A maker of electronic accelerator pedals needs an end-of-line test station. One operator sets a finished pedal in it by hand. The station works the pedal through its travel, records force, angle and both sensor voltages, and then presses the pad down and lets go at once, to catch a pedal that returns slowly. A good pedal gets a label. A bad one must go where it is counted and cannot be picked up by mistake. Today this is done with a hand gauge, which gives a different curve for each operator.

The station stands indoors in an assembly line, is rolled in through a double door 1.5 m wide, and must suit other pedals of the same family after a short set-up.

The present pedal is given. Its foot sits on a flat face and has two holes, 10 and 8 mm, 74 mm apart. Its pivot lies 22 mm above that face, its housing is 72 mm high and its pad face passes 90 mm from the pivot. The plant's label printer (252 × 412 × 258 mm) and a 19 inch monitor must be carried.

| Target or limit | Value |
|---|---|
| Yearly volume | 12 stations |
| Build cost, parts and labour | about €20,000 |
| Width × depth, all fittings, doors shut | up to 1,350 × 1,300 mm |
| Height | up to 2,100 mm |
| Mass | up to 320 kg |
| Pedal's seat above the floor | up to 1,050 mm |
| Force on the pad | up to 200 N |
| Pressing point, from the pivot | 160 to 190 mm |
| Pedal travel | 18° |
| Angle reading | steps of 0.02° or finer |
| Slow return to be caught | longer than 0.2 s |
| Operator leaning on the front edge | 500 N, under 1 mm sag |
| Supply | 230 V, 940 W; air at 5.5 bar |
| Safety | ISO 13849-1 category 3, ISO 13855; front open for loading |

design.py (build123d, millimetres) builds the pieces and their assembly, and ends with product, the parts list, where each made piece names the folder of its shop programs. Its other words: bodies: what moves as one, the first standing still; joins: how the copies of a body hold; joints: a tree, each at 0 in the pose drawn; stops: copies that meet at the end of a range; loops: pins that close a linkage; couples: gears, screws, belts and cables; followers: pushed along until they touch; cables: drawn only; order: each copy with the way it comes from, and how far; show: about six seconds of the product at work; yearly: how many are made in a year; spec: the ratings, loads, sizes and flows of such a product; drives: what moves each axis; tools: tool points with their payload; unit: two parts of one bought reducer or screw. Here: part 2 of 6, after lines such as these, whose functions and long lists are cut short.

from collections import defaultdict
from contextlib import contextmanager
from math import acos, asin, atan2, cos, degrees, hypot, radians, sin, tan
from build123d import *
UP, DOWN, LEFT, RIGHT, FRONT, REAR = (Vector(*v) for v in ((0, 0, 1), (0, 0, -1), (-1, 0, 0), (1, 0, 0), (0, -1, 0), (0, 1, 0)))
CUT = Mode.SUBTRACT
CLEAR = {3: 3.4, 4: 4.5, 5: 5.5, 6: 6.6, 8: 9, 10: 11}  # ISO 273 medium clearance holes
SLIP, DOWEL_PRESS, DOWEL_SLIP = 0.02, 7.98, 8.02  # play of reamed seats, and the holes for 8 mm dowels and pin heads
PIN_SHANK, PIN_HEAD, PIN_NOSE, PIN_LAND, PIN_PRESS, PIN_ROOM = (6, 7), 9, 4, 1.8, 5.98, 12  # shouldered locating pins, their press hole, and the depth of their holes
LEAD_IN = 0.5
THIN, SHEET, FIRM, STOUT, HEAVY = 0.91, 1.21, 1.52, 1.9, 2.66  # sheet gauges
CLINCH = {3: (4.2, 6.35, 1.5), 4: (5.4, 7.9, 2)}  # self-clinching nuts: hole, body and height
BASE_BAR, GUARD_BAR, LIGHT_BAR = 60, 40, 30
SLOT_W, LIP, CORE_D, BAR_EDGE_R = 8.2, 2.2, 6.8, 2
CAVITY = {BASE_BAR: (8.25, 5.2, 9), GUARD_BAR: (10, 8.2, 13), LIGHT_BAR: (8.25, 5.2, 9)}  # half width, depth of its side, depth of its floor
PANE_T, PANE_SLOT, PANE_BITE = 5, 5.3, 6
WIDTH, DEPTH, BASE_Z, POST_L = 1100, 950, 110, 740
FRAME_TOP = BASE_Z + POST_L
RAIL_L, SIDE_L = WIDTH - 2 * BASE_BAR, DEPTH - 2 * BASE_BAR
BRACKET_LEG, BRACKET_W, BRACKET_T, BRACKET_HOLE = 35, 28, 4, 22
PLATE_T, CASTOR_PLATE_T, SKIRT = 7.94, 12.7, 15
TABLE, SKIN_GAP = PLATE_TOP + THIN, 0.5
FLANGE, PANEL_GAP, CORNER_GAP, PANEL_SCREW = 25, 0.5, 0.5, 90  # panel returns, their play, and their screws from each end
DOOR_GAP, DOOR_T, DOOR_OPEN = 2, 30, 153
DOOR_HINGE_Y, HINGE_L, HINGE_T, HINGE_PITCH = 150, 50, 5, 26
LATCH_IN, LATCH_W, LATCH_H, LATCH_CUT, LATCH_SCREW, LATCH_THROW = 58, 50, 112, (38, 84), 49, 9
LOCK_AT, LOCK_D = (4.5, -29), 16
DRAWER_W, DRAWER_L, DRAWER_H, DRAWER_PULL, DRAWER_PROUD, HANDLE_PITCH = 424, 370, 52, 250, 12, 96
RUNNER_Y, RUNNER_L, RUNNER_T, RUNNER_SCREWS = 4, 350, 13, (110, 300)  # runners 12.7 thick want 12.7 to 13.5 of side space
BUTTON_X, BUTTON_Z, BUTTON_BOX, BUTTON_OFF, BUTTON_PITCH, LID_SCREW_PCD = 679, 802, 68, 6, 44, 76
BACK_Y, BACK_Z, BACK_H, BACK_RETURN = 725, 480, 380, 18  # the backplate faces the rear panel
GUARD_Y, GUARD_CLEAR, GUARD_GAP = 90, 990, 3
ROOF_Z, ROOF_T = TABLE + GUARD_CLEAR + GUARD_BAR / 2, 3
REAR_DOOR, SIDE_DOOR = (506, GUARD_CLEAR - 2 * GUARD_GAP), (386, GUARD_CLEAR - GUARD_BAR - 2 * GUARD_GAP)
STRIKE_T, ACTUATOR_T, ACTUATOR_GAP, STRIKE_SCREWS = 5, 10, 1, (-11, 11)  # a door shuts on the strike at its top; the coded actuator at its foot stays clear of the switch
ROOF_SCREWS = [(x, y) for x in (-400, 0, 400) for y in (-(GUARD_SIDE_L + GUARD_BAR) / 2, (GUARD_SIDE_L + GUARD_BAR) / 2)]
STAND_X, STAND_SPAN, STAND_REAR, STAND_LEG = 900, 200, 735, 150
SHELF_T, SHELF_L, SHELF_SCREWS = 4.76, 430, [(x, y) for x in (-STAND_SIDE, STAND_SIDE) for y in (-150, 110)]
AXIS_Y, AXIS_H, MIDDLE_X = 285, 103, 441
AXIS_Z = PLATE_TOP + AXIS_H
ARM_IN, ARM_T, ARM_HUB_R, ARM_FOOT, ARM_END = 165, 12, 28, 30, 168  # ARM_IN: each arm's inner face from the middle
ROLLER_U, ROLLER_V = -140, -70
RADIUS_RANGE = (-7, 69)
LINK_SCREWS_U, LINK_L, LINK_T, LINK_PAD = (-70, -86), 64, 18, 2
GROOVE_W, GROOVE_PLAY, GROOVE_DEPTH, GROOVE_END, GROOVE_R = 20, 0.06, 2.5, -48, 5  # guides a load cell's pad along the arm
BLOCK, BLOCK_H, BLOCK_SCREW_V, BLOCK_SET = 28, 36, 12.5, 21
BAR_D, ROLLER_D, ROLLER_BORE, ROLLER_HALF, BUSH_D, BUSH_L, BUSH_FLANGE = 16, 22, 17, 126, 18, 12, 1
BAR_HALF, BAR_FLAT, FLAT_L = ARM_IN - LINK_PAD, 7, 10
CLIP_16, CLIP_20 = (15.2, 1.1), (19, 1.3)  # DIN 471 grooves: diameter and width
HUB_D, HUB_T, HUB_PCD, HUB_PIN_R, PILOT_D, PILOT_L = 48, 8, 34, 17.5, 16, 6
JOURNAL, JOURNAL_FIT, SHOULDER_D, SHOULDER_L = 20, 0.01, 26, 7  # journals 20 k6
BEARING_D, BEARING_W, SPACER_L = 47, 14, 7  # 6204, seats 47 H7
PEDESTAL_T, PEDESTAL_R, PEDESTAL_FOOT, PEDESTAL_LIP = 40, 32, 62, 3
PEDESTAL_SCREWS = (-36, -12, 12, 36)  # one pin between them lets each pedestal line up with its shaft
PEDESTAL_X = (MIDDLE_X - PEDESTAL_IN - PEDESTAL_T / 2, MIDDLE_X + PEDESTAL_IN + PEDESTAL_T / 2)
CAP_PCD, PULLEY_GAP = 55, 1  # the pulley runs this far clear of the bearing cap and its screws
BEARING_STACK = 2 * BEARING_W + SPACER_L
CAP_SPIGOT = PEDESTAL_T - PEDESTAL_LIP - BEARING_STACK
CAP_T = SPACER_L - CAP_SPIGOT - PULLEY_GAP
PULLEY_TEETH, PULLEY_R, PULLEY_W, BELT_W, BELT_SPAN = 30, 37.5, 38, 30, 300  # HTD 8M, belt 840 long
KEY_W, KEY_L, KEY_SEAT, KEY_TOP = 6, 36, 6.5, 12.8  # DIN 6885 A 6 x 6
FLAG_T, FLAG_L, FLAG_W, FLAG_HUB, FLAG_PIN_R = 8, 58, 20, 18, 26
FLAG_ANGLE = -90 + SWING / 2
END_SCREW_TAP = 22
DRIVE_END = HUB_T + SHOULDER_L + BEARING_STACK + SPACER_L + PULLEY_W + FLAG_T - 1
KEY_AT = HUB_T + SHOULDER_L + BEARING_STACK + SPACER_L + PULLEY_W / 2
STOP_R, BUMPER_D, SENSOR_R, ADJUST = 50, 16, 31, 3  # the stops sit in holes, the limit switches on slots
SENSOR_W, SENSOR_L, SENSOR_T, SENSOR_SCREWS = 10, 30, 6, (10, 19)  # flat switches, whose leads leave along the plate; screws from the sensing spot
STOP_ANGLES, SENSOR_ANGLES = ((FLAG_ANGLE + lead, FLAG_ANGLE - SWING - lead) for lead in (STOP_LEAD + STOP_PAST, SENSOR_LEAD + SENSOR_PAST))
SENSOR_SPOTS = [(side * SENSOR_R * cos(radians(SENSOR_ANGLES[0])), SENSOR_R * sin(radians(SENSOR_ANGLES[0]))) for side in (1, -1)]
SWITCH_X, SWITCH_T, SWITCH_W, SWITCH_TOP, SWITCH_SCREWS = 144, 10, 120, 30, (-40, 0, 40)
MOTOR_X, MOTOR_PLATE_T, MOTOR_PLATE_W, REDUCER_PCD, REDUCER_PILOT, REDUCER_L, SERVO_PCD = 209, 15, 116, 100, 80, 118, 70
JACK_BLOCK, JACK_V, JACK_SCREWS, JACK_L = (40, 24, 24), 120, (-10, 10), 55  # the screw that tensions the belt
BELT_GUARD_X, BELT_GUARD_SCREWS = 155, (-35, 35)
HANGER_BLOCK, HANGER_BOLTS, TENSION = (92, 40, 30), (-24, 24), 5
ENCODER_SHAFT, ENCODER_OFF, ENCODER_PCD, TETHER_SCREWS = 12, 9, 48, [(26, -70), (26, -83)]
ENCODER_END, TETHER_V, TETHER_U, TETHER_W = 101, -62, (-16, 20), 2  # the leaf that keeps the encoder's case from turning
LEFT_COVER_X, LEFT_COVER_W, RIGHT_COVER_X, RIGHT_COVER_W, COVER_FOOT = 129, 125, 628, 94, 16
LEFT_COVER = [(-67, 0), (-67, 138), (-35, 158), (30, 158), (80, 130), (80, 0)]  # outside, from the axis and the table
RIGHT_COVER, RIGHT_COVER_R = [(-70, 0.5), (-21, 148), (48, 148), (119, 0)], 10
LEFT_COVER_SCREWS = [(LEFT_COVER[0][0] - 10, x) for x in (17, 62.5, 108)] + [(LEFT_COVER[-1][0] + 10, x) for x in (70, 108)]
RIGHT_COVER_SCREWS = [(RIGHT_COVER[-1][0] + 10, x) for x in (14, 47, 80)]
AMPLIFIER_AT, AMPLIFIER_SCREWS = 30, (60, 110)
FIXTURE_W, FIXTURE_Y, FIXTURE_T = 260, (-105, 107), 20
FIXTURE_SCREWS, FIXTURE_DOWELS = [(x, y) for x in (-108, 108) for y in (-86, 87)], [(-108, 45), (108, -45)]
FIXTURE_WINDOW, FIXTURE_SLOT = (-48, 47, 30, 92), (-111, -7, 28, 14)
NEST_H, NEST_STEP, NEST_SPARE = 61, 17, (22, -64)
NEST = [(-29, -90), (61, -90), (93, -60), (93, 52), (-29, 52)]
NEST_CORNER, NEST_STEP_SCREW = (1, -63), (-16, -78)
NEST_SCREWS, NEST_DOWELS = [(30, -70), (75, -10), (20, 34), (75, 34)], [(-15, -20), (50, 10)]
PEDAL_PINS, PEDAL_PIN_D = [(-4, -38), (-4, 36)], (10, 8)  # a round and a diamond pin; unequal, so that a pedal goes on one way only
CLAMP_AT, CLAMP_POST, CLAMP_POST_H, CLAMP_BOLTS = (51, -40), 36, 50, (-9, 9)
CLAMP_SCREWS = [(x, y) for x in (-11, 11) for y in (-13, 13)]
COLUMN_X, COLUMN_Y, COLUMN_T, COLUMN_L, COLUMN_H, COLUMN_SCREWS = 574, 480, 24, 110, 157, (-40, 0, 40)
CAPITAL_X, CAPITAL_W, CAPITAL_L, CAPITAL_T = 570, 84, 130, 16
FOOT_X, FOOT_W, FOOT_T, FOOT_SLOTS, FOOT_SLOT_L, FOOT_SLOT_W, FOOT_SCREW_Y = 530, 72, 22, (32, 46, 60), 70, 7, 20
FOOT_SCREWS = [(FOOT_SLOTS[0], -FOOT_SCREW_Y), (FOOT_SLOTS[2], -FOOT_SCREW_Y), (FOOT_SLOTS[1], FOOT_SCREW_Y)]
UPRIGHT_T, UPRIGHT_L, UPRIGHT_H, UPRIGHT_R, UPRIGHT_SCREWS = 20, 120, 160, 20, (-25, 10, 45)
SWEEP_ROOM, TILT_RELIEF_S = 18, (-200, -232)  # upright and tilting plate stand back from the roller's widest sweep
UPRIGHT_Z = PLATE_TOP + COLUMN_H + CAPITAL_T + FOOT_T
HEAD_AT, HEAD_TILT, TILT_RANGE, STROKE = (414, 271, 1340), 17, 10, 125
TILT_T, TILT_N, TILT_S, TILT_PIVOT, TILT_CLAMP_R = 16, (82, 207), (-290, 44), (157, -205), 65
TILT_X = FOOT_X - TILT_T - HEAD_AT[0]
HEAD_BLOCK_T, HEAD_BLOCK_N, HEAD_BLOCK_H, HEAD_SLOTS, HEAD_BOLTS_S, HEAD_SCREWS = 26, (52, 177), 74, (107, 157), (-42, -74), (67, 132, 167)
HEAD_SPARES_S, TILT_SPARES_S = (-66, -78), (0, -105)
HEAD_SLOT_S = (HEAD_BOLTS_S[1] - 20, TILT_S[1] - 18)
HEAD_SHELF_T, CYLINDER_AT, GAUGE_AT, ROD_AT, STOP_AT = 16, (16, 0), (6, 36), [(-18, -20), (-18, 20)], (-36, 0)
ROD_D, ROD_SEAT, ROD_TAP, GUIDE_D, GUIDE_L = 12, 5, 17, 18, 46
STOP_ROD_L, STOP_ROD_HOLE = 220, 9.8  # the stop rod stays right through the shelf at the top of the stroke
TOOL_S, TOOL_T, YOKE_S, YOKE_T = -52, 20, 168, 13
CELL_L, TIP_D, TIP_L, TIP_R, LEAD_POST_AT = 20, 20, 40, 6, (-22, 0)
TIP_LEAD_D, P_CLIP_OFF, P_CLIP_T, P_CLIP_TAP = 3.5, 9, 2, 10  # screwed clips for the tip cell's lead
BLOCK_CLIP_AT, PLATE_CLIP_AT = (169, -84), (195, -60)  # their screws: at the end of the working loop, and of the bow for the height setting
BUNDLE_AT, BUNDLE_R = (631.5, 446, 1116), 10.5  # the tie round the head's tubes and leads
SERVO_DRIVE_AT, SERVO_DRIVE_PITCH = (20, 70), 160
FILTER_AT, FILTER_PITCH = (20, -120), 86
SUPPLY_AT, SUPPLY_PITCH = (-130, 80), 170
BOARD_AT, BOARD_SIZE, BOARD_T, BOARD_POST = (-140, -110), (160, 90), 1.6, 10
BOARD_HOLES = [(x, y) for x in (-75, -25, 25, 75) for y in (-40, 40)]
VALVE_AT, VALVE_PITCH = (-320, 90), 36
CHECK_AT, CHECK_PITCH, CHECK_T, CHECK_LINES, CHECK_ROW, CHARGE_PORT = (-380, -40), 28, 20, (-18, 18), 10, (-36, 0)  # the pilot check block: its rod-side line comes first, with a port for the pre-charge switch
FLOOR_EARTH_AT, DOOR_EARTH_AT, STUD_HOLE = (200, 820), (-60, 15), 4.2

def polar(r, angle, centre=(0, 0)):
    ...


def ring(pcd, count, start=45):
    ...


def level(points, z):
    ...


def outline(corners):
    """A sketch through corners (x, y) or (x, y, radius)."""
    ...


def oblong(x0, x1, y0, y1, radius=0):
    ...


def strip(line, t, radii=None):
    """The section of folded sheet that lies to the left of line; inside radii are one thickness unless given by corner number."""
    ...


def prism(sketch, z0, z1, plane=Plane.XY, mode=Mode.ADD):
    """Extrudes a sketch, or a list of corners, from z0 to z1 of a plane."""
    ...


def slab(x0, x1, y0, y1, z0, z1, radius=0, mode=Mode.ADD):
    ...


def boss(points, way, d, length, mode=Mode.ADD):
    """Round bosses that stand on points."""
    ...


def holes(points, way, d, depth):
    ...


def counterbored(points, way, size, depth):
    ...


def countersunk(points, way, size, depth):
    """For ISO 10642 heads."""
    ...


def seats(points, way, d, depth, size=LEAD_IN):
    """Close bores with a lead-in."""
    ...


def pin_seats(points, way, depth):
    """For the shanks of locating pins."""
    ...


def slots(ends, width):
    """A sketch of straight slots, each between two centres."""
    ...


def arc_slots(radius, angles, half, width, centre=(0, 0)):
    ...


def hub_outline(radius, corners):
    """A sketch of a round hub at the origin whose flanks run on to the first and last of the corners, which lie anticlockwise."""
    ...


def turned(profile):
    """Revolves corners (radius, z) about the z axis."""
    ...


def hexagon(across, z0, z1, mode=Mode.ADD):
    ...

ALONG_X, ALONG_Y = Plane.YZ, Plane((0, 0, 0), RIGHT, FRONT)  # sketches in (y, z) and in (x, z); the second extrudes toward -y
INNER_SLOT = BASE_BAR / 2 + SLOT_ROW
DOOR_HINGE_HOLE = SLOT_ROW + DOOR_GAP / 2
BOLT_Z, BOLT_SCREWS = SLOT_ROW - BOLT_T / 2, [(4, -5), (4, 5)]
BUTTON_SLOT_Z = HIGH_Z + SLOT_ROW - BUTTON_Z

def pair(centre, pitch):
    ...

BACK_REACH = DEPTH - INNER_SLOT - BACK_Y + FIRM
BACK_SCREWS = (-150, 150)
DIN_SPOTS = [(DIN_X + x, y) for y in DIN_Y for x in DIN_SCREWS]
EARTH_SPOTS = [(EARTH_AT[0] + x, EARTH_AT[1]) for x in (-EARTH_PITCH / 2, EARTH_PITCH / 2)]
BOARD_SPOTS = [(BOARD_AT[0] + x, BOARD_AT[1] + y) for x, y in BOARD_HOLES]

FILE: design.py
BACK_NUTS = {3: BOARD_SPOTS, 4: DIN_SPOTS + pair(SERVO_DRIVE_AT, SERVO_DRIVE_PITCH) + pair(FILTER_AT, FILTER_PITCH) + pair(SUPPLY_AT, SUPPLY_PITCH) + pair(VALVE_AT, VALVE_PITCH) + pair(CHECK_AT, CHECK_PITCH) + EARTH_SPOTS}


def make_backplate():
    """A tray that slides in between the rear posts; the parts stand inside it."""
    w, h, side, end = RAIL_L / 2 - PANEL_GAP, BACK_H / 2, BACK_REACH + 12, 2 * FIRM + CORNER_GAP
    with BuildPart() as part:
        prism(strip([(-w, side), (-w, 0), (w, 0), (w, side)], FIRM), end - h, h - end, ALONG_Y)
        prism(strip([(-h, BACK_RETURN), (-h, 0), (h, 0), (h, BACK_RETURN)], FIRM), end - w, w - end, ALONG_X)
        holes([(-w, y, BACK_REACH) for y in BACK_SCREWS], RIGHT, CLEAR[6], RAIL_L)
        for size, spots in BACK_NUTS.items():
            holes(level(spots, 0), UP, CLINCH[size][0], FIRM)
    return part.part


def make_interface_board():
    with BuildPart() as part:
        slab(-BOARD_SIZE[0] / 2, BOARD_SIZE[0] / 2, -BOARD_SIZE[1] / 2, BOARD_SIZE[1] / 2, 0, BOARD_T)
        holes(level(BOARD_HOLES, 0), UP, 3.2, BOARD_T)
    return part.part


def pane(door):
    w, h = (side / 2 - LIGHT_BAR + PANE_BITE for side in door)
    with BuildPart() as part:
        slab(-w, w, -h, h, 0, PANE_T)
    return part.part


def make_rear_pane():
    return pane(REAR_DOOR)


def make_side_pane():
    return pane(SIDE_DOOR)


def make_roof_pane():
    l = (DEPTH - GUARD_Y) / 2
    with BuildPart() as part:
        slab(-WIDTH / 2, WIDTH / 2, -l, l, 0, ROOF_T, BAR_EDGE_R)
        holes(level(ROOF_SCREWS, 0), UP, 7.5, ROOF_T)  # oversize, for the sheet to grow
    return part.part


def make_printer_shelf():
    with BuildPart() as part:
        slab(-STAND_SPAN / 2 - LIGHT_BAR, STAND_SPAN / 2 + LIGHT_BAR, -SHELF_L / 2, SHELF_L / 2, 0, SHELF_T, 3)
        holes(level(SHELF_SCREWS, 0), UP, CLEAR[6], SHELF_T)
    return part.part


# ---------------------------------------------------------------- drive covers

def make_left_cover():
    (u0, _), (u1, _) = LEFT_COVER[0], LEFT_COVER[-1]
    line = [(u1 + COVER_FOOT, SHEET), (u1, SHEET), *LEFT_COVER[-2:0:-1], (u0, SHEET), (u0 - COVER_FOOT, SHEET)]
    with BuildPart() as part:
        prism(strip(line, SHEET), 0, LEFT_COVER_W)
        holes([(u, 0, x) for u, x in LEFT_COVER_SCREWS], REAR, CLEAR[4], SHEET)
        holes([(u1, v, AMPLIFIER_AT) for v in AMPLIFIER_SCREWS], LEFT, CLEAR[4], SHEET)
    return part.part


def cheek(wrap, radius):
    """The outline that fills a cover's end."""
    inside = strip(wrap[::-1], SHEET)[len(wrap):]
    return [(inside[0][0], inside[0][1]), *[(x, y, radius) for x, y, _ in inside[1:-1]], (inside[-1][0], inside[-1][1])]


def make_left_cover_end():
    with BuildPart() as part:
        prism(cheek(LEFT_COVER, SHEET), 0, SHEET)
    return part.part


def make_left_cover_cheek():
    with BuildPart() as part:
        prism(cheek(LEFT_COVER, SHEET), 0, SHEET)
        prism(slots([((0, -20), (0, AXIS_Z - TABLE))], SHOULDER_D + 4), 0, SHEET, mode=CUT)
    return part.part


def make_right_cover():
    u1 = RIGHT_COVER[-1][0]
    line = [(u1 + COVER_FOOT, SHEET), (u1 - 0.4, SHEET), *RIGHT_COVER[-2::-1]]
    with BuildPart() as part:
        prism(strip(line, SHEET, {2: RIGHT_COVER_R, 3: RIGHT_COVER_R}), 0, RIGHT_COVER_W)
        holes([(u, 0, x) for u, x in RIGHT_COVER_SCREWS], REAR, CLEAR[4], SHEET)
    return part.part


def make_right_cover_end():
    with BuildPart() as part:
        prism(cheek([*RIGHT_COVER[:-1], (RIGHT_COVER[-1][0] - 0.4, SHEET)], RIGHT_COVER_R), 0, SHEET)
    return part.part


# ---------------------------------------------------------------- swing axis

def make_pedestal():
    """z = 0 is the face toward the arm."""
    with BuildPart() as part:
        prism(hub_outline(PEDESTAL_R, [(-PEDESTAL_FOOT, 12 - AXIS_H), (-PEDESTAL_FOOT, -AXIS_H), (PEDESTAL_FOOT, -AXIS_H), (PEDESTAL_FOOT, 12 - AXIS_H)]), 0, PEDESTAL_T)
        holes([(0, 0, 0)], UP, 42, PEDESTAL_T)
        seats([(0, 0, PEDESTAL_T)], DOWN, BEARING_D, PEDESTAL_T - PEDESTAL_LIP)
        holes(level(ring(CAP_PCD, 4), PEDESTAL_T), DOWN, 3, 10)
        holes(level(TETHER_SCREWS, PEDESTAL_T), DOWN, 4, 14)
        holes([(u, -AXIS_H, PEDESTAL_T / 2) for u in PEDESTAL_SCREWS], REAR, 8, 22)
        seats([(0, -AXIS_H, PEDESTAL_T / 2)], REAR, DOWEL_SLIP, PIN_ROOM)
    return part.part


def make_bearing_cap():
    r = BEARING_D / 2 - 0.05
    with BuildPart() as part:
        turned([(14, 0), (21, 0), (21, -CAP_SPIGOT), (r - 0.3, -CAP_SPIGOT), (r, 0.3 - CAP_SPIGOT), (r, 0), (PEDESTAL_R, 0), (PEDESTAL_R, CAP_T), (14, CAP_T)])
        countersunk(level(ring(CAP_PCD, 4), CAP_T), DOWN, 3, CAP_T)
    return part.part


def make_shaft_spacer():
    with BuildPart() as part:
        turned([(JOURNAL / 2 + 0.05, 0), (SHOULDER_D / 2, 0), (SHOULDER_D / 2, SPACER_L), (JOURNAL / 2 + 0.05, SPACER_L)])
    return part.part


def make_bearing_spacer():
    with BuildPart() as part:
        turned(oblong(21, BEARING_D / 2 - 0.1, 0, SPACER_L))
    return part.part


def stub(tail):
    """A stub shaft from the arm's pilot to the bearing shoulder, and on along tail; z = 0 is the face on the arm."""
    pilot, shoulder = PILOT_D / 2 - 0.015, HUB_T + SHOULDER_L
    turned([(0, -PILOT_L), (pilot - 0.5, -PILOT_L), (pilot, 0.5 - PILOT_L), (pilot, 0), (HUB_D / 2, 0), (HUB_D / 2, HUB_T), (SHOULDER_D / 2, HUB_T), (SHOULDER_D / 2, shoulder), (tail[0][0], shoulder), *tail])
    holes(level(ring(HUB_PCD, 4), 0), UP, 6, HUB_T)
    seats([(HUB_PIN_R, 0, 0)], UP, DOWEL_SLIP, HUB_T, 0.3)


def make_drive_shaft(grinding_stock=0):
    r = (JOURNAL + JOURNAL_FIT) / 2
    with BuildPart() as part:
        stub([(r + grinding_stock, DRIVE_END - 0.8 - grinding_stock), (r - 0.8, DRIVE_END), (0, DRIVE_END)])
        holes([(0, 0, DRIVE_END)], DOWN, 8, END_SCREW_TAP)
        prism(slots([((0, KEY_AT - (KEY_L - KEY_W) / 2), (0, KEY_AT + (KEY_L - KEY_W) / 2))], KEY_W), KEY_SEAT, JOURNAL, ALONG_X, CUT)
    return part.part


def make_encoder_shaft(grinding_stock=0):
    r, small, groove = (JOURNAL + JOURNAL_FIT) / 2, ENCODER_SHAFT / 2 - 0.01, HUB_T + SHOULDER_L + BEARING_STACK
    seat, end = r + grinding_stock, small + grinding_stock
    with BuildPart() as part:
        stub([(seat, groove), (CLIP_20[0] / 2, groove), (CLIP_20[0] / 2, groove + CLIP_20[1]), (seat, groove + CLIP_20[1]), (seat, groove + 4 - grinding_stock), (r - 0.8, groove + 4.8),
              (end, groove + 4.8), (end, ENCODER_END - 0.5 - grinding_stock), (small - 0.5, ENCODER_END), (0, ENCODER_END)])
    return part.part


def arm_groove():
    """Open at the arm's end."""
    w = (GROOVE_W + GROOVE_PLAY) / 2
    return outline(oblong(-ARM_END - 2 * GROOVE_R, GROOVE_END, ROLLER_V - w, ROLLER_V + w, GROOVE_R))


def make_swing_plate():
    """Both faces are alike, so that it serves on either side."""
    low, high = ROLLER_V - ARM_FOOT / 2, ROLLER_V + ARM_FOOT / 2
    flank, pin = (-48, high), polar(HUB_PIN_R, FLAG_ANGLE)
    with BuildPart() as part:
        prism(hub_outline(ARM_HUB_R, [flank, (-48, low), (24, low, 20), (ARM_HUB_R, -10)]), 0, ARM_T)
        prism([(-ARM_END, low, 2), (-30, low), (-30, high + 18), (-48, high, 0), (-ARM_END, high, 2)], 0, ARM_T)
        fillet(part.edges().filter_by(Axis.Z).sort_by_distance((*flank, ARM_T / 2))[0], 12)
        holes(level(ring(HUB_PCD, 4, 45 + FLAG_ANGLE), 0), UP, CLEAR[6], ARM_T)
        for z, way in ((0, UP), (ARM_T, DOWN)):
            seats([(0, 0, z)], way, PILOT_D, ARM_T)
            pin_seats([(*pin, z)], way, ARM_T)
        for z in (0, ARM_T - GROOVE_DEPTH):
            prism(arm_groove(), z, z + GROOVE_DEPTH, mode=CUT)
        prism(slots([((LINK_SCREWS_U[0] - RADIUS_RANGE[0] - 0.3, ROLLER_V), (LINK_SCREWS_U[1] - RADIUS_RANGE[1] + 0.3, ROLLER_V))], CLEAR[6]), 0, ARM_T, mode=CUT)
    return part.part


LINK_U = ROLLER_U + BLOCK / 2
LINK_FRONT_SCREWS = [(0, v, LINK_PAD + LINK_T / 2) for v in (-BLOCK_SCREW_V, BLOCK_SCREW_V)]
LINK_SIDE_SCREWS, LINK_SIDE_TAP = [(u - LINK_U, 0, -GROOVE_DEPTH) for u in LINK_SCREWS_U], GROOVE_DEPTH + LINK_PAD + LINK_T


def make_end_block():
    with BuildPart() as part:
        slab(-BLOCK / 2, BLOCK / 2, -BLOCK_H / 2, BLOCK_H / 2, 0, BLOCK, 1)
        seats([(0, 0, BLOCK)], DOWN, BAR_D + SLIP, BLOCK)
        holes([(-BLOCK / 2, v, LINK_T / 2) for v in (-BLOCK_SCREW_V, BLOCK_SCREW_V)], RIGHT, CLEAR[5], BLOCK)
        holes([(0, BLOCK_H / 2, BLOCK_SET)], FRONT, 6, BLOCK_H / 2)
    return part.part


CLIP_AT = ROLLER_HALF + BUSH_FLANGE + 0.2


def make_crossbar():
    r, groove = BAR_D / 2, CLIP_16[0] / 2
    end = [(r, CLIP_AT), (groove, CLIP_AT), (groove, CLIP_AT + CLIP_16[1]), (r, CLIP_AT + CLIP_16[1]), (r, BAR_HALF - 0.5), (r - 0.5, BAR_HALF), (0, BAR_HALF)]
    with BuildPart() as part:
        turned(end + [(x, -z) for x, z in end[::-1]])
        for z in (BLOCK_SET - BAR_HALF, BAR_HALF - BLOCK_SET):
            slab(-r, r, BAR_FLAT, r, z - FLAT_L / 2, z + FLAT_L / 2, mode=CUT)  # flats for the lock screws
    return part.part


def make_roller():
    seat = ROLLER_HALF - BUSH_L
    inside = [(BUSH_D / 2 + 0.3, ROLLER_HALF), (BUSH_D / 2, ROLLER_HALF - 0.3), (BUSH_D / 2, seat), (ROLLER_BORE / 2, seat)]
    with BuildPart() as part:
        turned([(ROLLER_D / 2, -ROLLER_HALF), (ROLLER_D / 2, ROLLER_HALF), *inside, *[(x, -z) for x, z in inside[::-1]]])
    return part.part


FLAG_BORE = JOURNAL + 0.1


def make_stop_flag():
    with BuildPart() as part:
        boss([(0, 0, 0)], UP, 2 * FLAG_HUB, FLAG_T)
        prism([(0, -FLAG_W / 2), (FLAG_L, -FLAG_W / 2, 3), (FLAG_L, FLAG_W / 2, 3), (0, FLAG_W / 2)], 0, FLAG_T)
        fillet(part.edges().filter_by(Axis.Z).filter_by_position(Axis.X, 10, FLAG_HUB - 1), 6)
        seats([(0, 0, FLAG_T)], DOWN, FLAG_BORE, FLAG_T)
        seats([(FLAG_PIN_R, 0, FLAG_T)], DOWN, DOWEL_SLIP, FLAG_T)
    return part.part


def make_switch_plate():
    with BuildPart() as part:
        prism([(-SWITCH_W / 2, -AXIS_H), (SWITCH_W / 2, -AXIS_H), (SWITCH_W / 2, SWITCH_TOP, 6), (-SWITCH_W / 2, SWITCH_TOP, 6)], 0, SWITCH_T)
        holes([(0, 0, 0)], UP, 22, SWITCH_T)
        holes([(*polar(STOP_R, angle), 0) for angle in STOP_ANGLES], UP, 8.4, SWITCH_T)
        prism(slots([((u, v + SENSOR_SCREWS[0] - ADJUST), (u, v + SENSOR_SCREWS[1] + ADJUST)) for u, v in SENSOR_SPOTS], 4), 0, SWITCH_T, mode=CUT)
        holes([(u, -AXIS_H, SWITCH_T / 2) for u in SWITCH_SCREWS], REAR, 5, 16)
    return part.part


HANGER_V = FRAME_TOP - HANGER_BLOCK[1] / 2 - (AXIS_Z - BELT_SPAN)
MOTOR_PLATE_TOP, BELT_GUARD_HALF = HANGER_V + 14, MOTOR_PLATE_W / 2 + THIN + 0.1


def make_motor_plate():
    w = MOTOR_PLATE_W / 2
    with BuildPart() as part:
        slab(-w, w, -w, MOTOR_PLATE_TOP, 0, MOTOR_PLATE_T, 4)
        for out in (LEFT, RIGHT):
            holes([(out.X * w, v, MOTOR_PLATE_T / 2) for v in BELT_GUARD_SCREWS], -out, 4, 12)
        seats([(0, 0, MOTOR_PLATE_T)], DOWN, REDUCER_PILOT + SLIP, MOTOR_PLATE_T)
        counterbored(level(ring(REDUCER_PCD, 4), 0), UP, 6, MOTOR_PLATE_T)  # the heads lie below the belt's track
        holes([(u, JACK_V, 0) for u in JACK_SCREWS], UP, CLEAR[6], MOTOR_PLATE_T)
        prism(slots([((u, HANGER_V - TENSION), (u, HANGER_V + TENSION)) for u in HANGER_BOLTS], CLEAR[8]), 0, MOTOR_PLATE_T, mode=CUT)
    return part.part


def make_jack_block():
    """On the motor plate; its screw pushes against the hanger and holds the belt's pull."""
    w, h, t = JACK_BLOCK
    with BuildPart() as part:
        slab(-w / 2, w / 2, -h / 2, h / 2, 0, t, 1)
        holes([(u, 0, 0) for u in JACK_SCREWS], UP, 6, t)
        holes([(0, -h / 2, t / 2)], REAR, 8, h)
    return part.part


def make_belt_guard():
    """Laps over the motor plate's edges and shuts the belt in under the table."""
    w, depth, end = BELT_GUARD_HALF, MOTOR_X + MOTOR_PLATE_T - BELT_GUARD_X, 2 * THIN + CORNER_GAP
    with BuildPart() as part:
        prism(strip([(-w, depth), (-w, 0), (w, 0), (w, depth)], THIN), -MOTOR_PLATE_TOP, w + 1 - end, ALONG_Y)
        prism(strip([(-w - 1, depth), (-w - 1, 0), (0, 0)], THIN), end - w, w - end, ALONG_X)
        holes([(-w, v, depth - MOTOR_PLATE_T / 2) for v in BELT_GUARD_SCREWS], RIGHT, CLEAR[4], 2 * w)
    return part.part


def make_motor_hanger():
    w, h, t = HANGER_BLOCK
    with BuildPart() as part:
        slab(-w / 2, w / 2, -h / 2, h / 2, 0, t, 1)
        holes([(u, 0, 0) for u in HANGER_BOLTS], UP, 8, t)
        holes([(u, -h / 2, PEDESTAL_X[0] - MOTOR_X - MOTOR_PLATE_T) for u in PEDESTAL_SCREWS], REAR, CLEAR[8], h)
    return part.part


def make_encoder_bracket():
    """One slender leaf takes the case's torque, and gives in every other direction."""
    (u0, u1), low, (u, v) = TETHER_U, TETHER_V - TETHER_W, TETHER_SCREWS[1]
    with BuildPart() as part:
        prism(hub_outline(29, [(u0 - 10, low, 3), (u0, low)]), 0, THIN)
        slab(u0 - 1, u1 + 1, low, TETHER_V, 0, THIN)
        prism([(u1, TETHER_V), (u1, v - 6, 3), (2 * u - u1, v - 6, 3), (2 * u - u1, TETHER_V, 3)], 0, THIN)
        holes([(0, 0, 0)], UP, 26, THIN)
        holes(level(ring(ENCODER_PCD, 3, 90), 0), UP, CLEAR[3], THIN)
        holes(level(TETHER_SCREWS, 0), UP, CLEAR[4], THIN)
    return part.part


# ---------------------------------------------------------------- fixture

def make_fixture_plate():
    x, y, w, l = FIXTURE_WINDOW
    sx, sy, sl, sw = FIXTURE_SLOT
    with BuildPart() as part:
        slab(-FIXTURE_W / 2, FIXTURE_W / 2, *FIXTURE_Y, 0, FIXTURE_T, 2)
        slab(x - w / 2, x + w / 2, y - l / 2, y + l / 2, 0, FIXTURE_T, 7, CUT)
        prism(slots([((sx - (sl - sw) / 2, sy), (sx + (sl - sw) / 2, sy))], sw), 0, FIXTURE_T, mode=CUT)
        counterbored(level(FIXTURE_SCREWS, FIXTURE_T), DOWN, 8, FIXTURE_T)
        counterbored(level(NEST_SCREWS, 0), UP, 8, FIXTURE_T)
        holes(level([NEST_STEP_SCREW], FIXTURE_T), DOWN, 6, 16)
        seats(level(FIXTURE_DOWELS, 0), UP, DOWEL_SLIP, PIN_ROOM)
        pin_seats(level(NEST_DOWELS, FIXTURE_T), DOWN, PIN_ROOM)
    return part.part


def make_nest():
    (x0, y0), (cx, cy) = NEST[0], NEST_CORNER
    a, b = Vector(*NEST[1]), Vector(*NEST[2])
    with BuildPart() as part:
        prism([(*c, 1) for c in NEST], 0, NEST_H)
        prism([(x0 - 1, y0 - 1), (cx, y0 - 1), (cx, cy, 9), (x0 - 1, cy)], NEST_STEP, NEST_H, mode=CUT)
        holes(level([NEST_STEP_SCREW], 0), UP, CLEAR[6], NEST_STEP)
        holes(level(NEST_SCREWS, 0), UP, 8, 20)
        seats(level(NEST_DOWELS, 0), UP, DOWEL_SLIP, PIN_ROOM)
        pin_seats(level(PEDAL_PINS, NEST_H), DOWN, PIN_ROOM)
        holes(level([NEST_SPARE], NEST_H), DOWN, 4, 10)  # a spare tapped hole
        holes([(CLAMP_AT[0] + x, CLAMP_AT[1], NEST_H) for x in CLAMP_BOLTS], DOWN, 6, 17)
        holes([a + (b - a) * k + UP * 20 for k in (0.4, 0.65)], UP.cross(b - a).normalized(), 4, 10)  # spare tapped holes
    return part.part

def make_clamp_post():
    with BuildPart() as part:
        slab(-CLAMP_POST / 2, CLAMP_POST / 2, -CLAMP_POST / 2, CLAMP_POST / 2, 0, CLAMP_POST_H, 1)
        counterbored([(x, 0, CLAMP_POST_H) for x in CLAMP_BOLTS], DOWN, 6, CLAMP_POST_H)
        holes(level(CLAMP_SCREWS, CLAMP_POST_H), DOWN, 4, 12)
    return part.part


# ---------------------------------------------------------------- column and press slide

def make_column():
    with BuildPart() as part:
        slab(-COLUMN_L / 2, COLUMN_L / 2, 0, COLUMN_H, 0, COLUMN_T)
        holes([(y, 0, COLUMN_T / 2) for y in COLUMN_SCREWS], REAR, 8, 22)
        holes([(y, COLUMN_H, COLUMN_T / 2) for y in COLUMN_SCREWS[::2]], FRONT, 8, 24)
    return part.part


def make_column_top():
    with BuildPart() as part:
        slab(-CAPITAL_W / 2, CAPITAL_W / 2, -CAPITAL_L / 2, CAPITAL_L / 2, 0, CAPITAL_T, 1)
        counterbored([(COLUMN_X - CAPITAL_X, y, CAPITAL_T) for y in COLUMN_SCREWS[::2]], DOWN, 8, CAPITAL_T)
        holes([(FOOT_X + x - CAPITAL_X, y, 0) for x, y in FOOT_SCREWS], UP, 6, CAPITAL_T)
    return part.part


def make_slotted_foot():
    with BuildPart() as part:
        slab(0, FOOT_W, -UPRIGHT_L / 2, UPRIGHT_L / 2, 0, FOOT_T, 1)
        prism(slots([((x, -FOOT_SLOT_L / 2), (x, FOOT_SLOT_L / 2)) for x in FOOT_SLOTS], FOOT_SLOT_W), 0, FOOT_T, mode=CUT)
        counterbored([(UPRIGHT_T / 2, y, 0) for y in UPRIGHT_SCREWS], UP, 8, FOOT_T)
        holes([(FOOT_W / 2 + 4, -UPRIGHT_L / 2, FOOT_T / 2)], REAR, 5, 12)  # a spare tapped hole
    return part.part


HEAD = Plane(HEAD_AT, RIGHT, (0, -sin(radians(HEAD_TILT)), cos(radians(HEAD_TILT))))
TILT_CLAMP = (TILT_PIVOT[0], TILT_PIVOT[1] - TILT_CLAMP_R)
PIVOT_AT, TILT_CLAMP_AT = (HEAD.from_local_coords((TILT_X, *p)) for p in (TILT_PIVOT, TILT_CLAMP))


def make_upright():
    front = SWEEP_ROOM - UPRIGHT_L / 2
    with BuildPart() as part:
        prism([(front, 0), (UPRIGHT_L / 2, 0), (UPRIGHT_L / 2, UPRIGHT_H, UPRIGHT_R), (front, UPRIGHT_H, UPRIGHT_R)], 0, UPRIGHT_T)
        holes([(PIVOT_AT.Y - COLUMN_Y, PIVOT_AT.Z - UPRIGHT_Z, 0)], UP, 10.5, UPRIGHT_T)
        holes([(TILT_CLAMP_AT.Y - COLUMN_Y, TILT_CLAMP_AT.Z - UPRIGHT_Z, 0)], UP, 10, UPRIGHT_T)
        holes([(y, 0, UPRIGHT_T / 2) for y in UPRIGHT_SCREWS], REAR, 8, 23)
    return part.part


def make_tilting_plate():
    (n0, n1), (s0, s1), back = TILT_N, TILT_S, TILT_N[0] + SWEEP_ROOM
    with BuildPart() as part:
        prism([(n0, s1, 4), (n0, TILT_RELIEF_S[0], 20), (back, TILT_RELIEF_S[1], 20), (back, s0, 4), (n1, s0, 4), (n1, s1, 4)], 0, TILT_T)
        holes(level([TILT_PIVOT], 0), UP, 10, TILT_T)
        prism(arc_slots(TILT_CLAMP_R, [-90], TILT_RANGE - 0.44, CLEAR[10], TILT_PIVOT), 0, TILT_T, mode=CUT)
        prism(slots([((n, HEAD_SLOT_S[0]), (n, HEAD_SLOT_S[1])) for n in HEAD_SLOTS], CLEAR[8]), 0, TILT_T, mode=CUT)
        holes(level([PLATE_CLIP_AT], TILT_T), DOWN, 4, P_CLIP_TAP)
        holes([(n0, s, TILT_T / 2) for s in TILT_SPARES_S], RIGHT, 4, 10)  # spare tapped holes
    return part.part


def make_head_block():
    with BuildPart() as part:
        slab(*HEAD_BLOCK_N, -HEAD_SHELF_T - HEAD_BLOCK_H, -HEAD_SHELF_T, 0, HEAD_BLOCK_T, 1)
        holes([(n, s, 0) for n in HEAD_SLOTS for s in HEAD_BOLTS_S], UP, 8, HEAD_BLOCK_T)
        holes([(n, -HEAD_SHELF_T, HEAD_BLOCK_T / 2) for n in HEAD_SCREWS], FRONT, 6, 18)
        holes([(HEAD_BLOCK_N[0], s, HEAD_BLOCK_T / 2) for s in HEAD_SPARES_S], RIGHT, 4, 10)  # spare tapped holes
        holes(level([BLOCK_CLIP_AT], 0), UP, 4, P_CLIP_TAP)
    return part.part


def make_cylinder_shelf():
    with BuildPart() as part:
        prism([(-46, -34, 3), (40, -34, 3), (40, HEAD_BLOCK_N[0], 10), (TILT_X, HEAD_BLOCK_N[0]), (TILT_X, HEAD_BLOCK_N[1]), (TILT_X - HEAD_BLOCK_T, HEAD_BLOCK_N[1]), (-20, 118, 10), (-46, 118, 3)], -HEAD_SHELF_T, 0)
        holes(level([CYLINDER_AT], 0), DOWN, 22.5, HEAD_SHELF_T)  # ISO 6432 nose M22 x 1.5
        holes(level([GAUGE_AT], 0), DOWN, 12, HEAD_SHELF_T)
        seats(level(ROD_AT, 0), DOWN, GUIDE_D, HEAD_SHELF_T)
        holes(level([STOP_AT], 0), DOWN, STOP_ROD_HOLE, HEAD_SHELF_T)
        holes([(TILT_X - HEAD_BLOCK_T / 2, n, 0) for n in HEAD_SCREWS], DOWN, CLEAR[6], HEAD_SHELF_T)
    return part.part


def make_tool_plate():
    with BuildPart() as part:
        slab(-30, 28, -30, 46, -TOOL_T, 0, 2)
        holes(level([CYLINDER_AT], 0), DOWN, 10, TOOL_T)  # ISO 6432 rod end M10 x 1.25
        holes(level([GAUGE_AT], 0), DOWN, 4, 14)
        holes(level(ROD_AT, 0), DOWN, CLEAR[6], TOOL_T)
        holes(level(ROD_AT, 0), DOWN, ROD_D + 0.1, ROD_SEAT)
        holes([(0, 0, -TOOL_T)], UP, 6, 13)
        holes(level([LEAD_POST_AT], -TOOL_T), UP, 5, 12)
    return part.part


def make_rod_yoke():
    with BuildPart() as part:
        prism([(-46, -12, 2), (-30, -30, 2), (-8, -30, 2), (-8, 30, 2), (-30, 30, 2), (-46, 12, 2)], 0, YOKE_T)
        holes(level(ROD_AT, 0), UP, CLEAR[6], YOKE_T)
        holes(level(ROD_AT, 0), UP, ROD_D + 0.1, ROD_SEAT)
        holes(level([STOP_AT], 0), UP, 8, YOKE_T)  # tapped, so that the stop rod stands square and in line
    return part.part


ROD_L = YOKE_S - TOOL_S + 2 * ROD_SEAT


def make_guide_rod():
    r = ROD_D / 2
    with BuildPart() as part:
        turned([(0, 0), (r - 0.5, 0), (r, 0.5), (r, ROD_L - 0.5), (r - 0.5, ROD_L), (0, ROD_L)])
        holes([(0, 0, 0)], UP, 6, ROD_TAP)
        holes([(0, 0, ROD_L)], DOWN, 6, ROD_TAP)
    return part.part


def make_press_tip():
    with BuildPart() as part:
        turned([(0, 0), (TIP_D / 2, 0), (TIP_D / 2, TIP_L, TIP_R), (0, TIP_L)])
        holes([(0, 0, 0)], UP, 6, ROD_TAP)
    return part.part


# ---------------------------------------------------------------- standard parts

SOCKET = {3: 2.5, 4: 3, 5: 4, 6: 5, 8: 6, 10: 8}


def make_cap_screw(d, length):
    head = {3: 5.5, 4: 7, 5: 8.5, 6: 10, 8: 13, 10: 16}[d] / 2
    with BuildPart() as part:
        turned([(0, -length), (d / 2, -length), (d / 2, 0), (head, 0), (head, d), (0, d)])
        hexagon(SOCKET[d], d / 2, d, CUT)
    return part.part


def make_hex_screw(d, across, high, length):
    with BuildPart() as part:
        hexagon(across, 0, high)
        turned(oblong(0, d / 2, -length, 0))
    return part.part


def make_button_screw(d, length):
    head, high = {3: 5.7, 4: 7.6, 5: 9.5, 6: 10.5, 8: 14}[d] / 2, 0.55 * d
    with BuildPart() as part:
        turned([(0, -length), (d / 2, -length), (d / 2, 0), (head, 0), (head, 0.15 * high), (0.8 * head, 0.65 * high), (0.45 * head, high), (0, high)])
        hexagon(0.6 * d, 0.4 * high, high, CUT)
    return part.part


def make_countersunk_screw(d, length):
    with BuildPart() as part:
        turned([(0, -length), (d / 2, -length), (d / 2, -0.62 * d), (1.12 * d, 0), (0, 0)])
        hexagon(0.62 * d, -0.35 * d, 0, CUT)
    return part.part


def make_nut(d, across, high):
    with BuildPart() as part:
        hexagon(across, 0, high)
        holes([(0, 0, 0)], UP, d, high)
    return part.part


def make_ring(bore, outside, high):
    with BuildPart() as part:
        turned(oblong(bore / 2, outside / 2, 0, high))
    return part.part


def make_dowel(d, length):
    with BuildPart() as part:
        turned([(0, 0), (0.4 * d, 0), (d / 2, 0.1 * d), (d / 2, length - 0.1 * d), (0.4 * d, length), (0, length)])
    return part.part


def make_locating_pin(d, diamond=False):
    """z = 0 is its shoulder; a diamond pin is relieved along x, toward its round mate."""
    (shank, length), r = PIN_SHANK, d / 2
    with BuildPart() as part:
        turned([(0, 0), (r, 0), (r, PIN_HEAD - PIN_NOSE), (r - PIN_NOSE / 2, PIN_HEAD, 1), (0, PIN_HEAD)])
        if diamond:
            half = [(PIN_LAND / 2, -r), (0.8 * r, 0), (PIN_LAND / 2, r)]
            prism(half + [(-x, -y) for x, y in half], 0, PIN_HEAD, mode=Mode.INTERSECT)
        turned([(0, 0), (shank / 2, 0), (shank / 2, LEAD_IN - length), (shank / 2 - LEAD_IN, -length), (0, -length)])
    return part.part


def make_stop_rod():
    with BuildPart() as part:
        boss([(0, 0, 0)], DOWN, 8, STOP_ROD_L)
    return part.part


def make_circlip(groove, outside):
    with BuildPart() as part:
        turned(oblong(groove[0] / 2, outside / 2, 0, groove[1] - 0.1))
        slab(0, outside, -1.5, 1.5, 0, groove[1], mode=CUT)
    return part.part


def make_flanged_bush(bore, outside, length, flange, flange_t):
    with BuildPart() as part:
        turned([(bore / 2, -length), (outside / 2, -length), (outside / 2, 0), (flange / 2, 0), (flange / 2, flange_t), (bore / 2, flange_t)])
    return part.part


def make_key():
    with BuildPart() as part:
        prism(slots([((0, (KEY_W - KEY_L) / 2), (0, (KEY_L - KEY_W) / 2))], KEY_W), 0, KEY_W)
    return part.part


NUT_Z = (-0.7, -6.7)


def make_hammer_nut(profile=None):
    """z = 0 is the profile's face; it drops in lengthwise and turns a quarter. For a given profile it has a spring that bears on the slot's floor."""
    with BuildPart() as part:
        turned([(3, NUT_Z[0]), (3.9, NUT_Z[0]), (3.9, -LIP), (7.8, -LIP), (7.8, -5), (6, NUT_Z[1]), (3, NUT_Z[1])])
        slab(-8, 8, -3.95, 3.95, -8, 0, mode=Mode.INTERSECT)
        if profile:
            turned(oblong(3.2, 3.8, -CAVITY[profile][2] - 0.04, NUT_Z[1]))
    return part.part


def make_corner_bracket():
    leg, t, w = BRACKET_LEG, BRACKET_T, BRACKET_W / 2
    with BuildPart() as part:
        prism([(0, 0), (leg, 0), (leg, t), (t, leg), (0, leg)], -w, w)
        slab(t, leg, t, leg, 2.5 - w, w - 2.5, mode=CUT)
        holes([(BRACKET_HOLE, 0, 0)], REAR, CLEAR[6], t)
        holes([(0, BRACKET_HOLE, 0)], RIGHT, CLEAR[6], t)
    return part.part


def make_end_cap():
    with BuildPart() as part:
        slab(-LIGHT_BAR / 2, LIGHT_BAR / 2, -LIGHT_BAR / 2, LIGHT_BAR / 2, 0, 3, BAR_EDGE_R)
        rib, stem = CORE_D / 2 + 0.045, CORE_D / 2 - 0.4
        turned([(0, 0), *[p for z in (0, -3, -6) for p in ((stem, z), (stem, z - 1), (rib, z - 1), (rib, z - 2))], (stem, -9), (0, -9)])
    return part.part


def make_grommet(d, wall=2.5, panel_t=PLATE_T + THIN):
    """Its lip springs out behind the panel."""
    r, grip = d / 2 - 0.05, -panel_t - 0.1
    with BuildPart() as part:
        turned([(r - wall, 2), (r - wall, grip - 3), (r - 0.4, grip - 3), (r + 0.8, grip - 0.4), (r + 0.8, grip), (r, grip), (r, 0), (r + wall + 1, 0), (r + wall + 1, 2)])
    return part.part


def make_clinch_nut(d):
    hole, body, high = CLINCH[d]
    with BuildPart() as part:
        turned([(d / 2, -1.2), (hole / 2 + 0.02, -1.2), (hole / 2 + 0.02, 0), (body / 2, 0), (body / 2, high), (d / 2, high)])
    return part.part


def make_clinch_stud():
    with BuildPart() as part:
        turned([(0, 0), (STUD_HOLE / 2 + 0.02, 0), (STUD_HOLE / 2 + 0.02, SHEET), (2, SHEET), (2, 10), (0, 10)])
    return part.part


def make_door_buffer():
    with BuildPart() as part:
        turned([(CLEAR[6] / 2, 0), (INNER_SLOT - DOOR_T, 0), (INNER_SLOT - DOOR_T, 14, 2), (6, 14), (6, 4), (CLEAR[6] / 2, 4)])
    return part.part


def make_lead_clip():
    with BuildPart() as part:
        slab(-7, 7, -7, 7, 0, 9, 1)
        holes([(0, -7, 5)], REAR, 3, 14)
    return part.part


P_CLIP_R = TIP_LEAD_D / 2 + 1.5


def make_p_clip():
    """The screw stands on the origin; the lead runs along y."""
    with BuildPart() as part:
        slab(-4.5, P_CLIP_OFF, -4.5, 4.5, 0, P_CLIP_T)
        boss([(P_CLIP_OFF, -4.5, P_CLIP_R)], REAR, 2 * P_CLIP_R, 9)
        slab(P_CLIP_OFF, P_CLIP_OFF + 2, -4.5, 4.5, 0, P_CLIP_T)
        holes([(P_CLIP_OFF, -4.5, P_CLIP_R)], REAR, TIP_LEAD_D, 9)
        holes([(0, 0, 0)], UP, CLEAR[4], P_CLIP_T)
    return part.part


def make_lead_post():
    with BuildPart() as part:
        turned([(0, -8), (2.5, -8), (2.5, 0), (6, 0), (6, 22), (10, 22), (10, 32, 1), (0, 32)])
        holes([(-6, 0, CELL_L / 2)], RIGHT, 4, 12)
    return part.part


# ---------------------------------------------------------------- bought fittings

CASTOR_H = BASE_Z - CASTOR_PLATE_T


def make_castor_body():
    """Origin under the stem's shoulder; the wheel trails toward +x."""
    with BuildPart() as part:
        boss([(0, 0, 0)], UP, 12, 14)
        boss([(0, 0, 0)], DOWN, 58, 14)
        prism([(-30, -14), (28, -14), (46, -70, 8), (40, -82, 6), (-8, -78), (-48, -78, 4), (-48, -56), (-34, -50)], -26, 26, ALONG_Y)
        slab(5, 70, -15, 15, -90, -34, mode=CUT)
        slab(-60, 0, -20, 20, -58, -34, mode=CUT)
        holes([(-22, 0, -78)], UP, 16, 20)
        holes([(36, -26, 30 - CASTOR_H)], REAR, 8, 52)
    return part.part


def make_castor_wheel():
    with BuildPart() as part:
        turned([(0, -26), (4, -26), (4, -14), (29.5, -14, 4), (29.5, 14, 4), (4, 14), (4, 26), (0, 26)])
    return part.part


def make_castor_foot():
    with BuildPart() as part:
        turned([(0, 0), (26, 0), (26, 10, 3), (8, 16), (8, CASTOR_H - 58), (19, CASTOR_H - 58), (19, CASTOR_H - 46), (0, CASTOR_H - 46)])
        holes(level(ring(40, 8), CASTOR_H - 58), UP, 9, 12)  # the levelling wheel's finger notches
    return part.part


GUARD_HINGE = ([(-GUARD_BAR / 2 - GUARD_GAP / 2, 0)], [(LIGHT_BAR / 2 + GUARD_GAP / 2, 0)])
DOOR_HINGE = tuple([(side * DOOR_HINGE_HOLE, k * HINGE_PITCH / 2) for k in (-1, 1)] for side in (-1, 1))


def make_frame_leaf(screws):
    """The pin lies along y, one leaf thickness above the faces; the door lies toward +x."""
    half, third = HINGE_L / 2, HINGE_L / 6
    with BuildPart() as part:
        slab(screws[0][0] - 11, 0, -half, half, 0, HINGE_T, 2)
        boss([(0, -half, HINGE_T)], REAR, 2 * HINGE_T - 0.1, HINGE_L)
        holes([(0, -third - 0.1, HINGE_T)], REAR, 2 * HINGE_T + 0.6, 2 * third + 0.2)
        boss([(0, -half, HINGE_T)], REAR, 4, HINGE_L)
        holes(level(screws, 0), UP, CLEAR[6], HINGE_T)
    return part.part


def make_door_leaf(screws):
    half, third = HINGE_L / 2, HINGE_L / 6
    with BuildPart() as part:
        slab(0, screws[0][0] + 11, -half, half, 0, HINGE_T, 2)
        holes([(0, -half, HINGE_T)], REAR, 2 * HINGE_T + 0.6, half - third)
        holes([(0, half, HINGE_T)], FRONT, 2 * HINGE_T + 0.6, half - third)
        boss([(0, -third, HINGE_T)], REAR, 2 * HINGE_T - 0.1, 2 * third)
        holes([(0, -half, HINGE_T)], REAR, 4.1, HINGE_L)
        holes(level(screws, 0), UP, CLEAR[6], HINGE_T)
    return part.part


def make_latch_case():
    w, h = LATCH_CUT[0] / 2 - 0.2, LATCH_CUT[1] / 2 - 0.2
    with BuildPart() as part:
        slab(-LATCH_W / 2, LATCH_W / 2, -LATCH_H / 2, LATCH_H / 2, -5, 0, 6)
        chamfer(part.faces().sort_by(Axis.Z)[0].edges(), 2.5)
        slab(-w, w, -h, h, 0, BOLT_Z - 0.2, 2)
        slab(-16, 16, -39, 39, -5, 8, 3, CUT)
        slab(-16, 16, -10.1, 10.1, 8, BOLT_Z, mode=CUT)
        holes([(0, y, 0) for y in (-LATCH_SCREW, LATCH_SCREW)], DOWN, 4, 5)
    return part.part


def make_latch_slide():
    with BuildPart() as part:
        slab(LATCH_THROW - 16, 16, -38.8, 38.8, -4, 7.9, 3)
        slab(-3, 12, -18, 32, -4, 0, 2, CUT)
        holes([(*LOCK_AT, -4)], UP, LOCK_D, 10)
        slab(LATCH_THROW - 16, 16, -10, 10, 7.9, BOLT_Z)
        holes(level(BOLT_SCREWS, BOLT_Z), DOWN, 3, 10)
    return part.part


def make_latch_lock():
    with BuildPart() as part:
        turned([(0, -5), (LOCK_D / 2, -5, 0.8), (LOCK_D / 2, 6), (0, 6)])
        slab(-0.8, 0.8, -4, 4, -5, 3, mode=CUT)
    return part.part


def make_runner_channel():
    with BuildPart() as part:
        prism([(0, -17.5), (11, -17.5), (11, -13), (9, -13), (9, -15), (4.2, -15), (4.2, 15), (9, 15), (9, 13), (11, 13), (11, 17.5), (0, 17.5)], -RUNNER_L, 0, ALONG_Y)
        slab(1.5, 4.2, RUNNER_L - 20 - DRAWER_PULL, RUNNER_L - 10, 6, 12, mode=CUT)
        holes([(0, y, 0) for y in RUNNER_SCREWS], RIGHT, 4, 4.2)
    return part.part


def make_runner_slide():
    with BuildPart() as part:
        prism([(4.3, -14.9), (8.9, -14.9), (8.9, -12), (RUNNER_T, -12), (RUNNER_T, 12), (8.9, 12), (8.9, 14.9), (4.3, 14.9), (4.3, 4), (5.6, 4), (5.6, -4), (4.3, -4)], -RUNNER_L, 0, ALONG_Y)
        slab(1.8, 4.3, RUNNER_L - 20, RUNNER_L - 10, 6.3, 11.7)
        holes([(RUNNER_T, y, 0) for y in RUNNER_SCREWS], LEFT, 4, 8)
    return part.part


def make_bow_handle():
    w = HANDLE_PITCH / 2
    with BuildPart() as part:
        prism([(-w - 5, 0), (-w - 5, 34, 16), (w + 5, 34, 16), (w + 5, 0), (w - 5, 0), (w - 5, 27, 9), (5 - w, 27, 9), (5 - w, 0)], -7, 7, ALONG_Y)
        holes([(-w, 0, 0), (w, 0, 0)], UP, 5, 12)
    return part.part


def make_door_knob():
    with BuildPart() as part:
        turned([(0, -7), (3, -7), (3, 0), (7, 0), (7, 10), (12.5, 15), (12.5, 24, 4), (0, 24)])
    return part.part


CATCH_REACH = GUARD_BAR / 2 + GUARD_GAP + LIGHT_BAR / 2


def make_catch_holder():
    """On a rail's inner face."""
    with BuildPart() as part:
        slab(-10, 10, -9, CATCH_REACH, 0, 5)
        holes([(0, 0, 0)], UP, CLEAR[6], 5)
    return part.part


def make_rail_catch():
    """The magnet's nose reaches back to the door."""
    with BuildPart() as part:
        slab(-21, 21, CATCH_REACH - 14, CATCH_REACH + 10, LIGHT_BAR + STRIKE_T - GUARD_BAR, 10, 7)
        slab(-10, 10, -9, CATCH_REACH, 0, 5, mode=CUT)
    return part.part


def make_rail_switch():
    """A coded safety switch with its holder; it reads the door's actuator across a gap."""
    face = LIGHT_BAR + ACTUATOR_T + ACTUATOR_GAP - GUARD_BAR
    with BuildPart() as part:
        slab(-21, 21, CATCH_REACH - 14, CATCH_REACH + 10, face, face + 15, 7)
        slab(-10, 10, -9, CATCH_REACH, 0, 5)
        holes([(0, 0, 0)], UP, CLEAR[6], 5)
    return part.part


def make_table_catch():
    with BuildPart() as part:
        prism(oblong(-23, 23, 0, 26, 9), -12, 12, ALONG_Y)
        holes([(0, 0, 0)], UP, CLEAR[6], 26)
        holes([(0, 0, 8)], UP, 11, 18)
    return part.part


STRIKE_TAPS = [(x, 0, 0) for x in STRIKE_SCREWS]


def make_strike():
    with BuildPart() as part:
        slab(-18, 18, -9, 9, 0, STRIKE_T, 2)
        holes(STRIKE_TAPS, UP, 4, STRIKE_T)
    return part.part


def make_coded_actuator():
    """A transponder that only its own switch answers to, with two threaded inserts."""
    with BuildPart() as part:
        slab(-18, 18, -11, 11, 0, ACTUATOR_T, 5)
        chamfer(part.faces().sort_by(Axis.Z)[-1].edges(), 1)
        holes(STRIKE_TAPS, UP, 4, ACTUATOR_T)
    return part.part


def make_one_way_screw():
    with BuildPart() as part:
        turned([(0, -30), (2, -30), (2, 0), (3.7, 0), (3.7, 2.6, 1.5), (0, 2.6)])
        slab(-4, 4, -0.6, 0.6, 1.4, 2.6, mode=CUT)
    return part.part


def make_button_box():
    w = BUTTON_BOX / 2
    with BuildPart() as part:
        slab(-w, w, -w, w, 0, 37, 5)
        slab(2.5 - w, w - 2.5, 2.5 - w, w - 2.5, 9, 37, 3, CUT)
        holes([(x, 0, 0) for x in (-BUTTON_PITCH / 2, BUTTON_PITCH / 2)], UP, 4, 8)
        holes([(0, w, BUTTON_SLOT_Z)], FRONT, 6, 3)
    return part.part


def make_button_lid():
    w = BUTTON_BOX / 2
    with BuildPart() as part:
        slab(-w, w, -w, w, 0, 26, 5)
        fillet(part.faces().sort_by(Axis.Z)[-1].edges(), 2)
        slab(2.5 - w, w - 2.5, 2.5 - w, w - 2.5, 0, 22, 3, CUT)
        holes([(0, 0, 0)], UP, 22, 26)
        holes(level(ring(LID_SCREW_PCD, 4), 26), DOWN, 6, 2.5)
    return part.part


def make_lid_screw():
    with BuildPart() as part:
        turned([(0, 0), (2.7, 0), (2.7, 2, 1), (0, 2)])
        slab(-1.6, 1.6, -0.4, 0.4, 0.8, 2, mode=CUT)
        slab(-0.4, 0.4, -1.6, 1.6, 0.8, 2, mode=CUT)
    return part.part


def make_button_bezel():
    with BuildPart() as part:
        turned([(0, -36), (11, -36), (11, 0), (14.5, 0), (14.5, 10, 1.5), (11.5, 10), (11.5, 4), (0, 4)])
    return part.part


def make_button_cap():
    with BuildPart() as part:
        turned([(0, 0), (11.5, 0), (11.5, 7, 1), (0, 7)])
    return part.part


def make_curtain_box():
    with BuildPart() as part:
        slab(-12, 12, -62, 62, 0, 26, 2)
        holes([(0, y, 0) for y in (-48, 48)], UP, CLEAR[6], 26)
        holes([(0, y, 5) for y in (-48, 48)], UP, 11, 21)
        holes([(-12, 30, 14)], RIGHT, 12, 10)
    return part.part


def make_m12_plug():
    with BuildPart() as part:
        turned([(0, -9), (6, -9), (6, 0), (7.5, 0), (7.5, 12), (6.5, 12), (6.5, 14), (7.5, 14), (7.5, 20), (0, 20)])
        boss([(0, -7, 13)], FRONT, 10, 18)
    return part.part


def make_lead_coupling():
    with BuildPart() as part:
        turned([(0, 0), (4.5, 0), (6.5, 8), (6.5, 14), (7.5, 14), (7.5, 21), (6, 21), (6, 24), (7.5, 24), (7.5, 31), (6.5, 31), (6.5, 40), (0, 40)])
    return part.part


def make_cable_tie():
    with BuildPart() as part:
        turned(oblong(BUNDLE_R, BUNDLE_R + 1.2, -2.4, 2.4))
        slab(BUNDLE_R + 0.5, BUNDLE_R + 6, -3, 3, -3.5, 3.5)
    return part.part


def make_mains_plug():
    """GB 2099, three flat pins; the cord leaves along -x."""
    with BuildPart() as part:
        prism([(-30, -6, 3), (0, -18, 3), (14, -18, 3), (14, 18, 3), (0, 18, 3), (-30, 6, 3)], 0, 30)
        for y, z in ((-7, 6), (7, 6), (0, 19)):
            slab(14, 33, y - 0.75, y + 0.75, z, z + 6.4)
    return part.part


def make_printer():
    """Origin on the shelf, under the middle of the front."""
    with BuildPart() as part:
        prism([(-126, 0, 12), (-31, 0, 2), (-31, 412), (-126, 412, 4)], 14, 258)
        slab(-31, 126, 6, 412, 14, 46)
        slab(-31, 126, 0, 6, 22, 33)
        slab(-31, 126, 0, 6, 35, 46)
        boss([(x, y, 0) for x in (-90, 90) for y in (40, 370)], UP, 26, 14)
        prism([(0, 192), (9, 200), (9, 216), (0, 222)], -113, -42, ALONG_X, CUT)
        slab(-113, -42, 0, 1.5, 128, 182, mode=CUT)
        boss([(x, 1.5, z) for x in (-100, -52) for z in (138, 155, 172)], FRONT, 6, 2)
        for z in (138, 155, 172):
            slab(-88, -62, -1, 1.5, z - 4, z + 4)
        slab(-126, -31, 0, 2, 34, 38, mode=CUT)
        boss(heads := [(-126, y, 35) for y in (65, 245)], LEFT, 8, 2)  # the side cover's screws
        holes([Vector(p) + LEFT * 2 for p in heads], RIGHT, 3, 1.5)
    return part.part


def make_printer_cover():
    with BuildPart() as part:
        prism(oblong(-29, 126, 46, 258, 3), -412, 0, ALONG_Y)
        prism([(0, 50), (50, 112), (50, 140), (0, 140)], -22, 118, ALONG_X, CUT)
        slab(-22, 90, 22, 50, 119, 123)  # tear bar
        slab(-28, -18, 70, 130, 256, 258, mode=CUT)
        slab(-28, -18, 280, 340, 256, 258, mode=CUT)
    return part.part


def make_printer_display():
    with BuildPart() as part:
        slab(-110, -45, 8, 9, 200, 216)
    return part.part
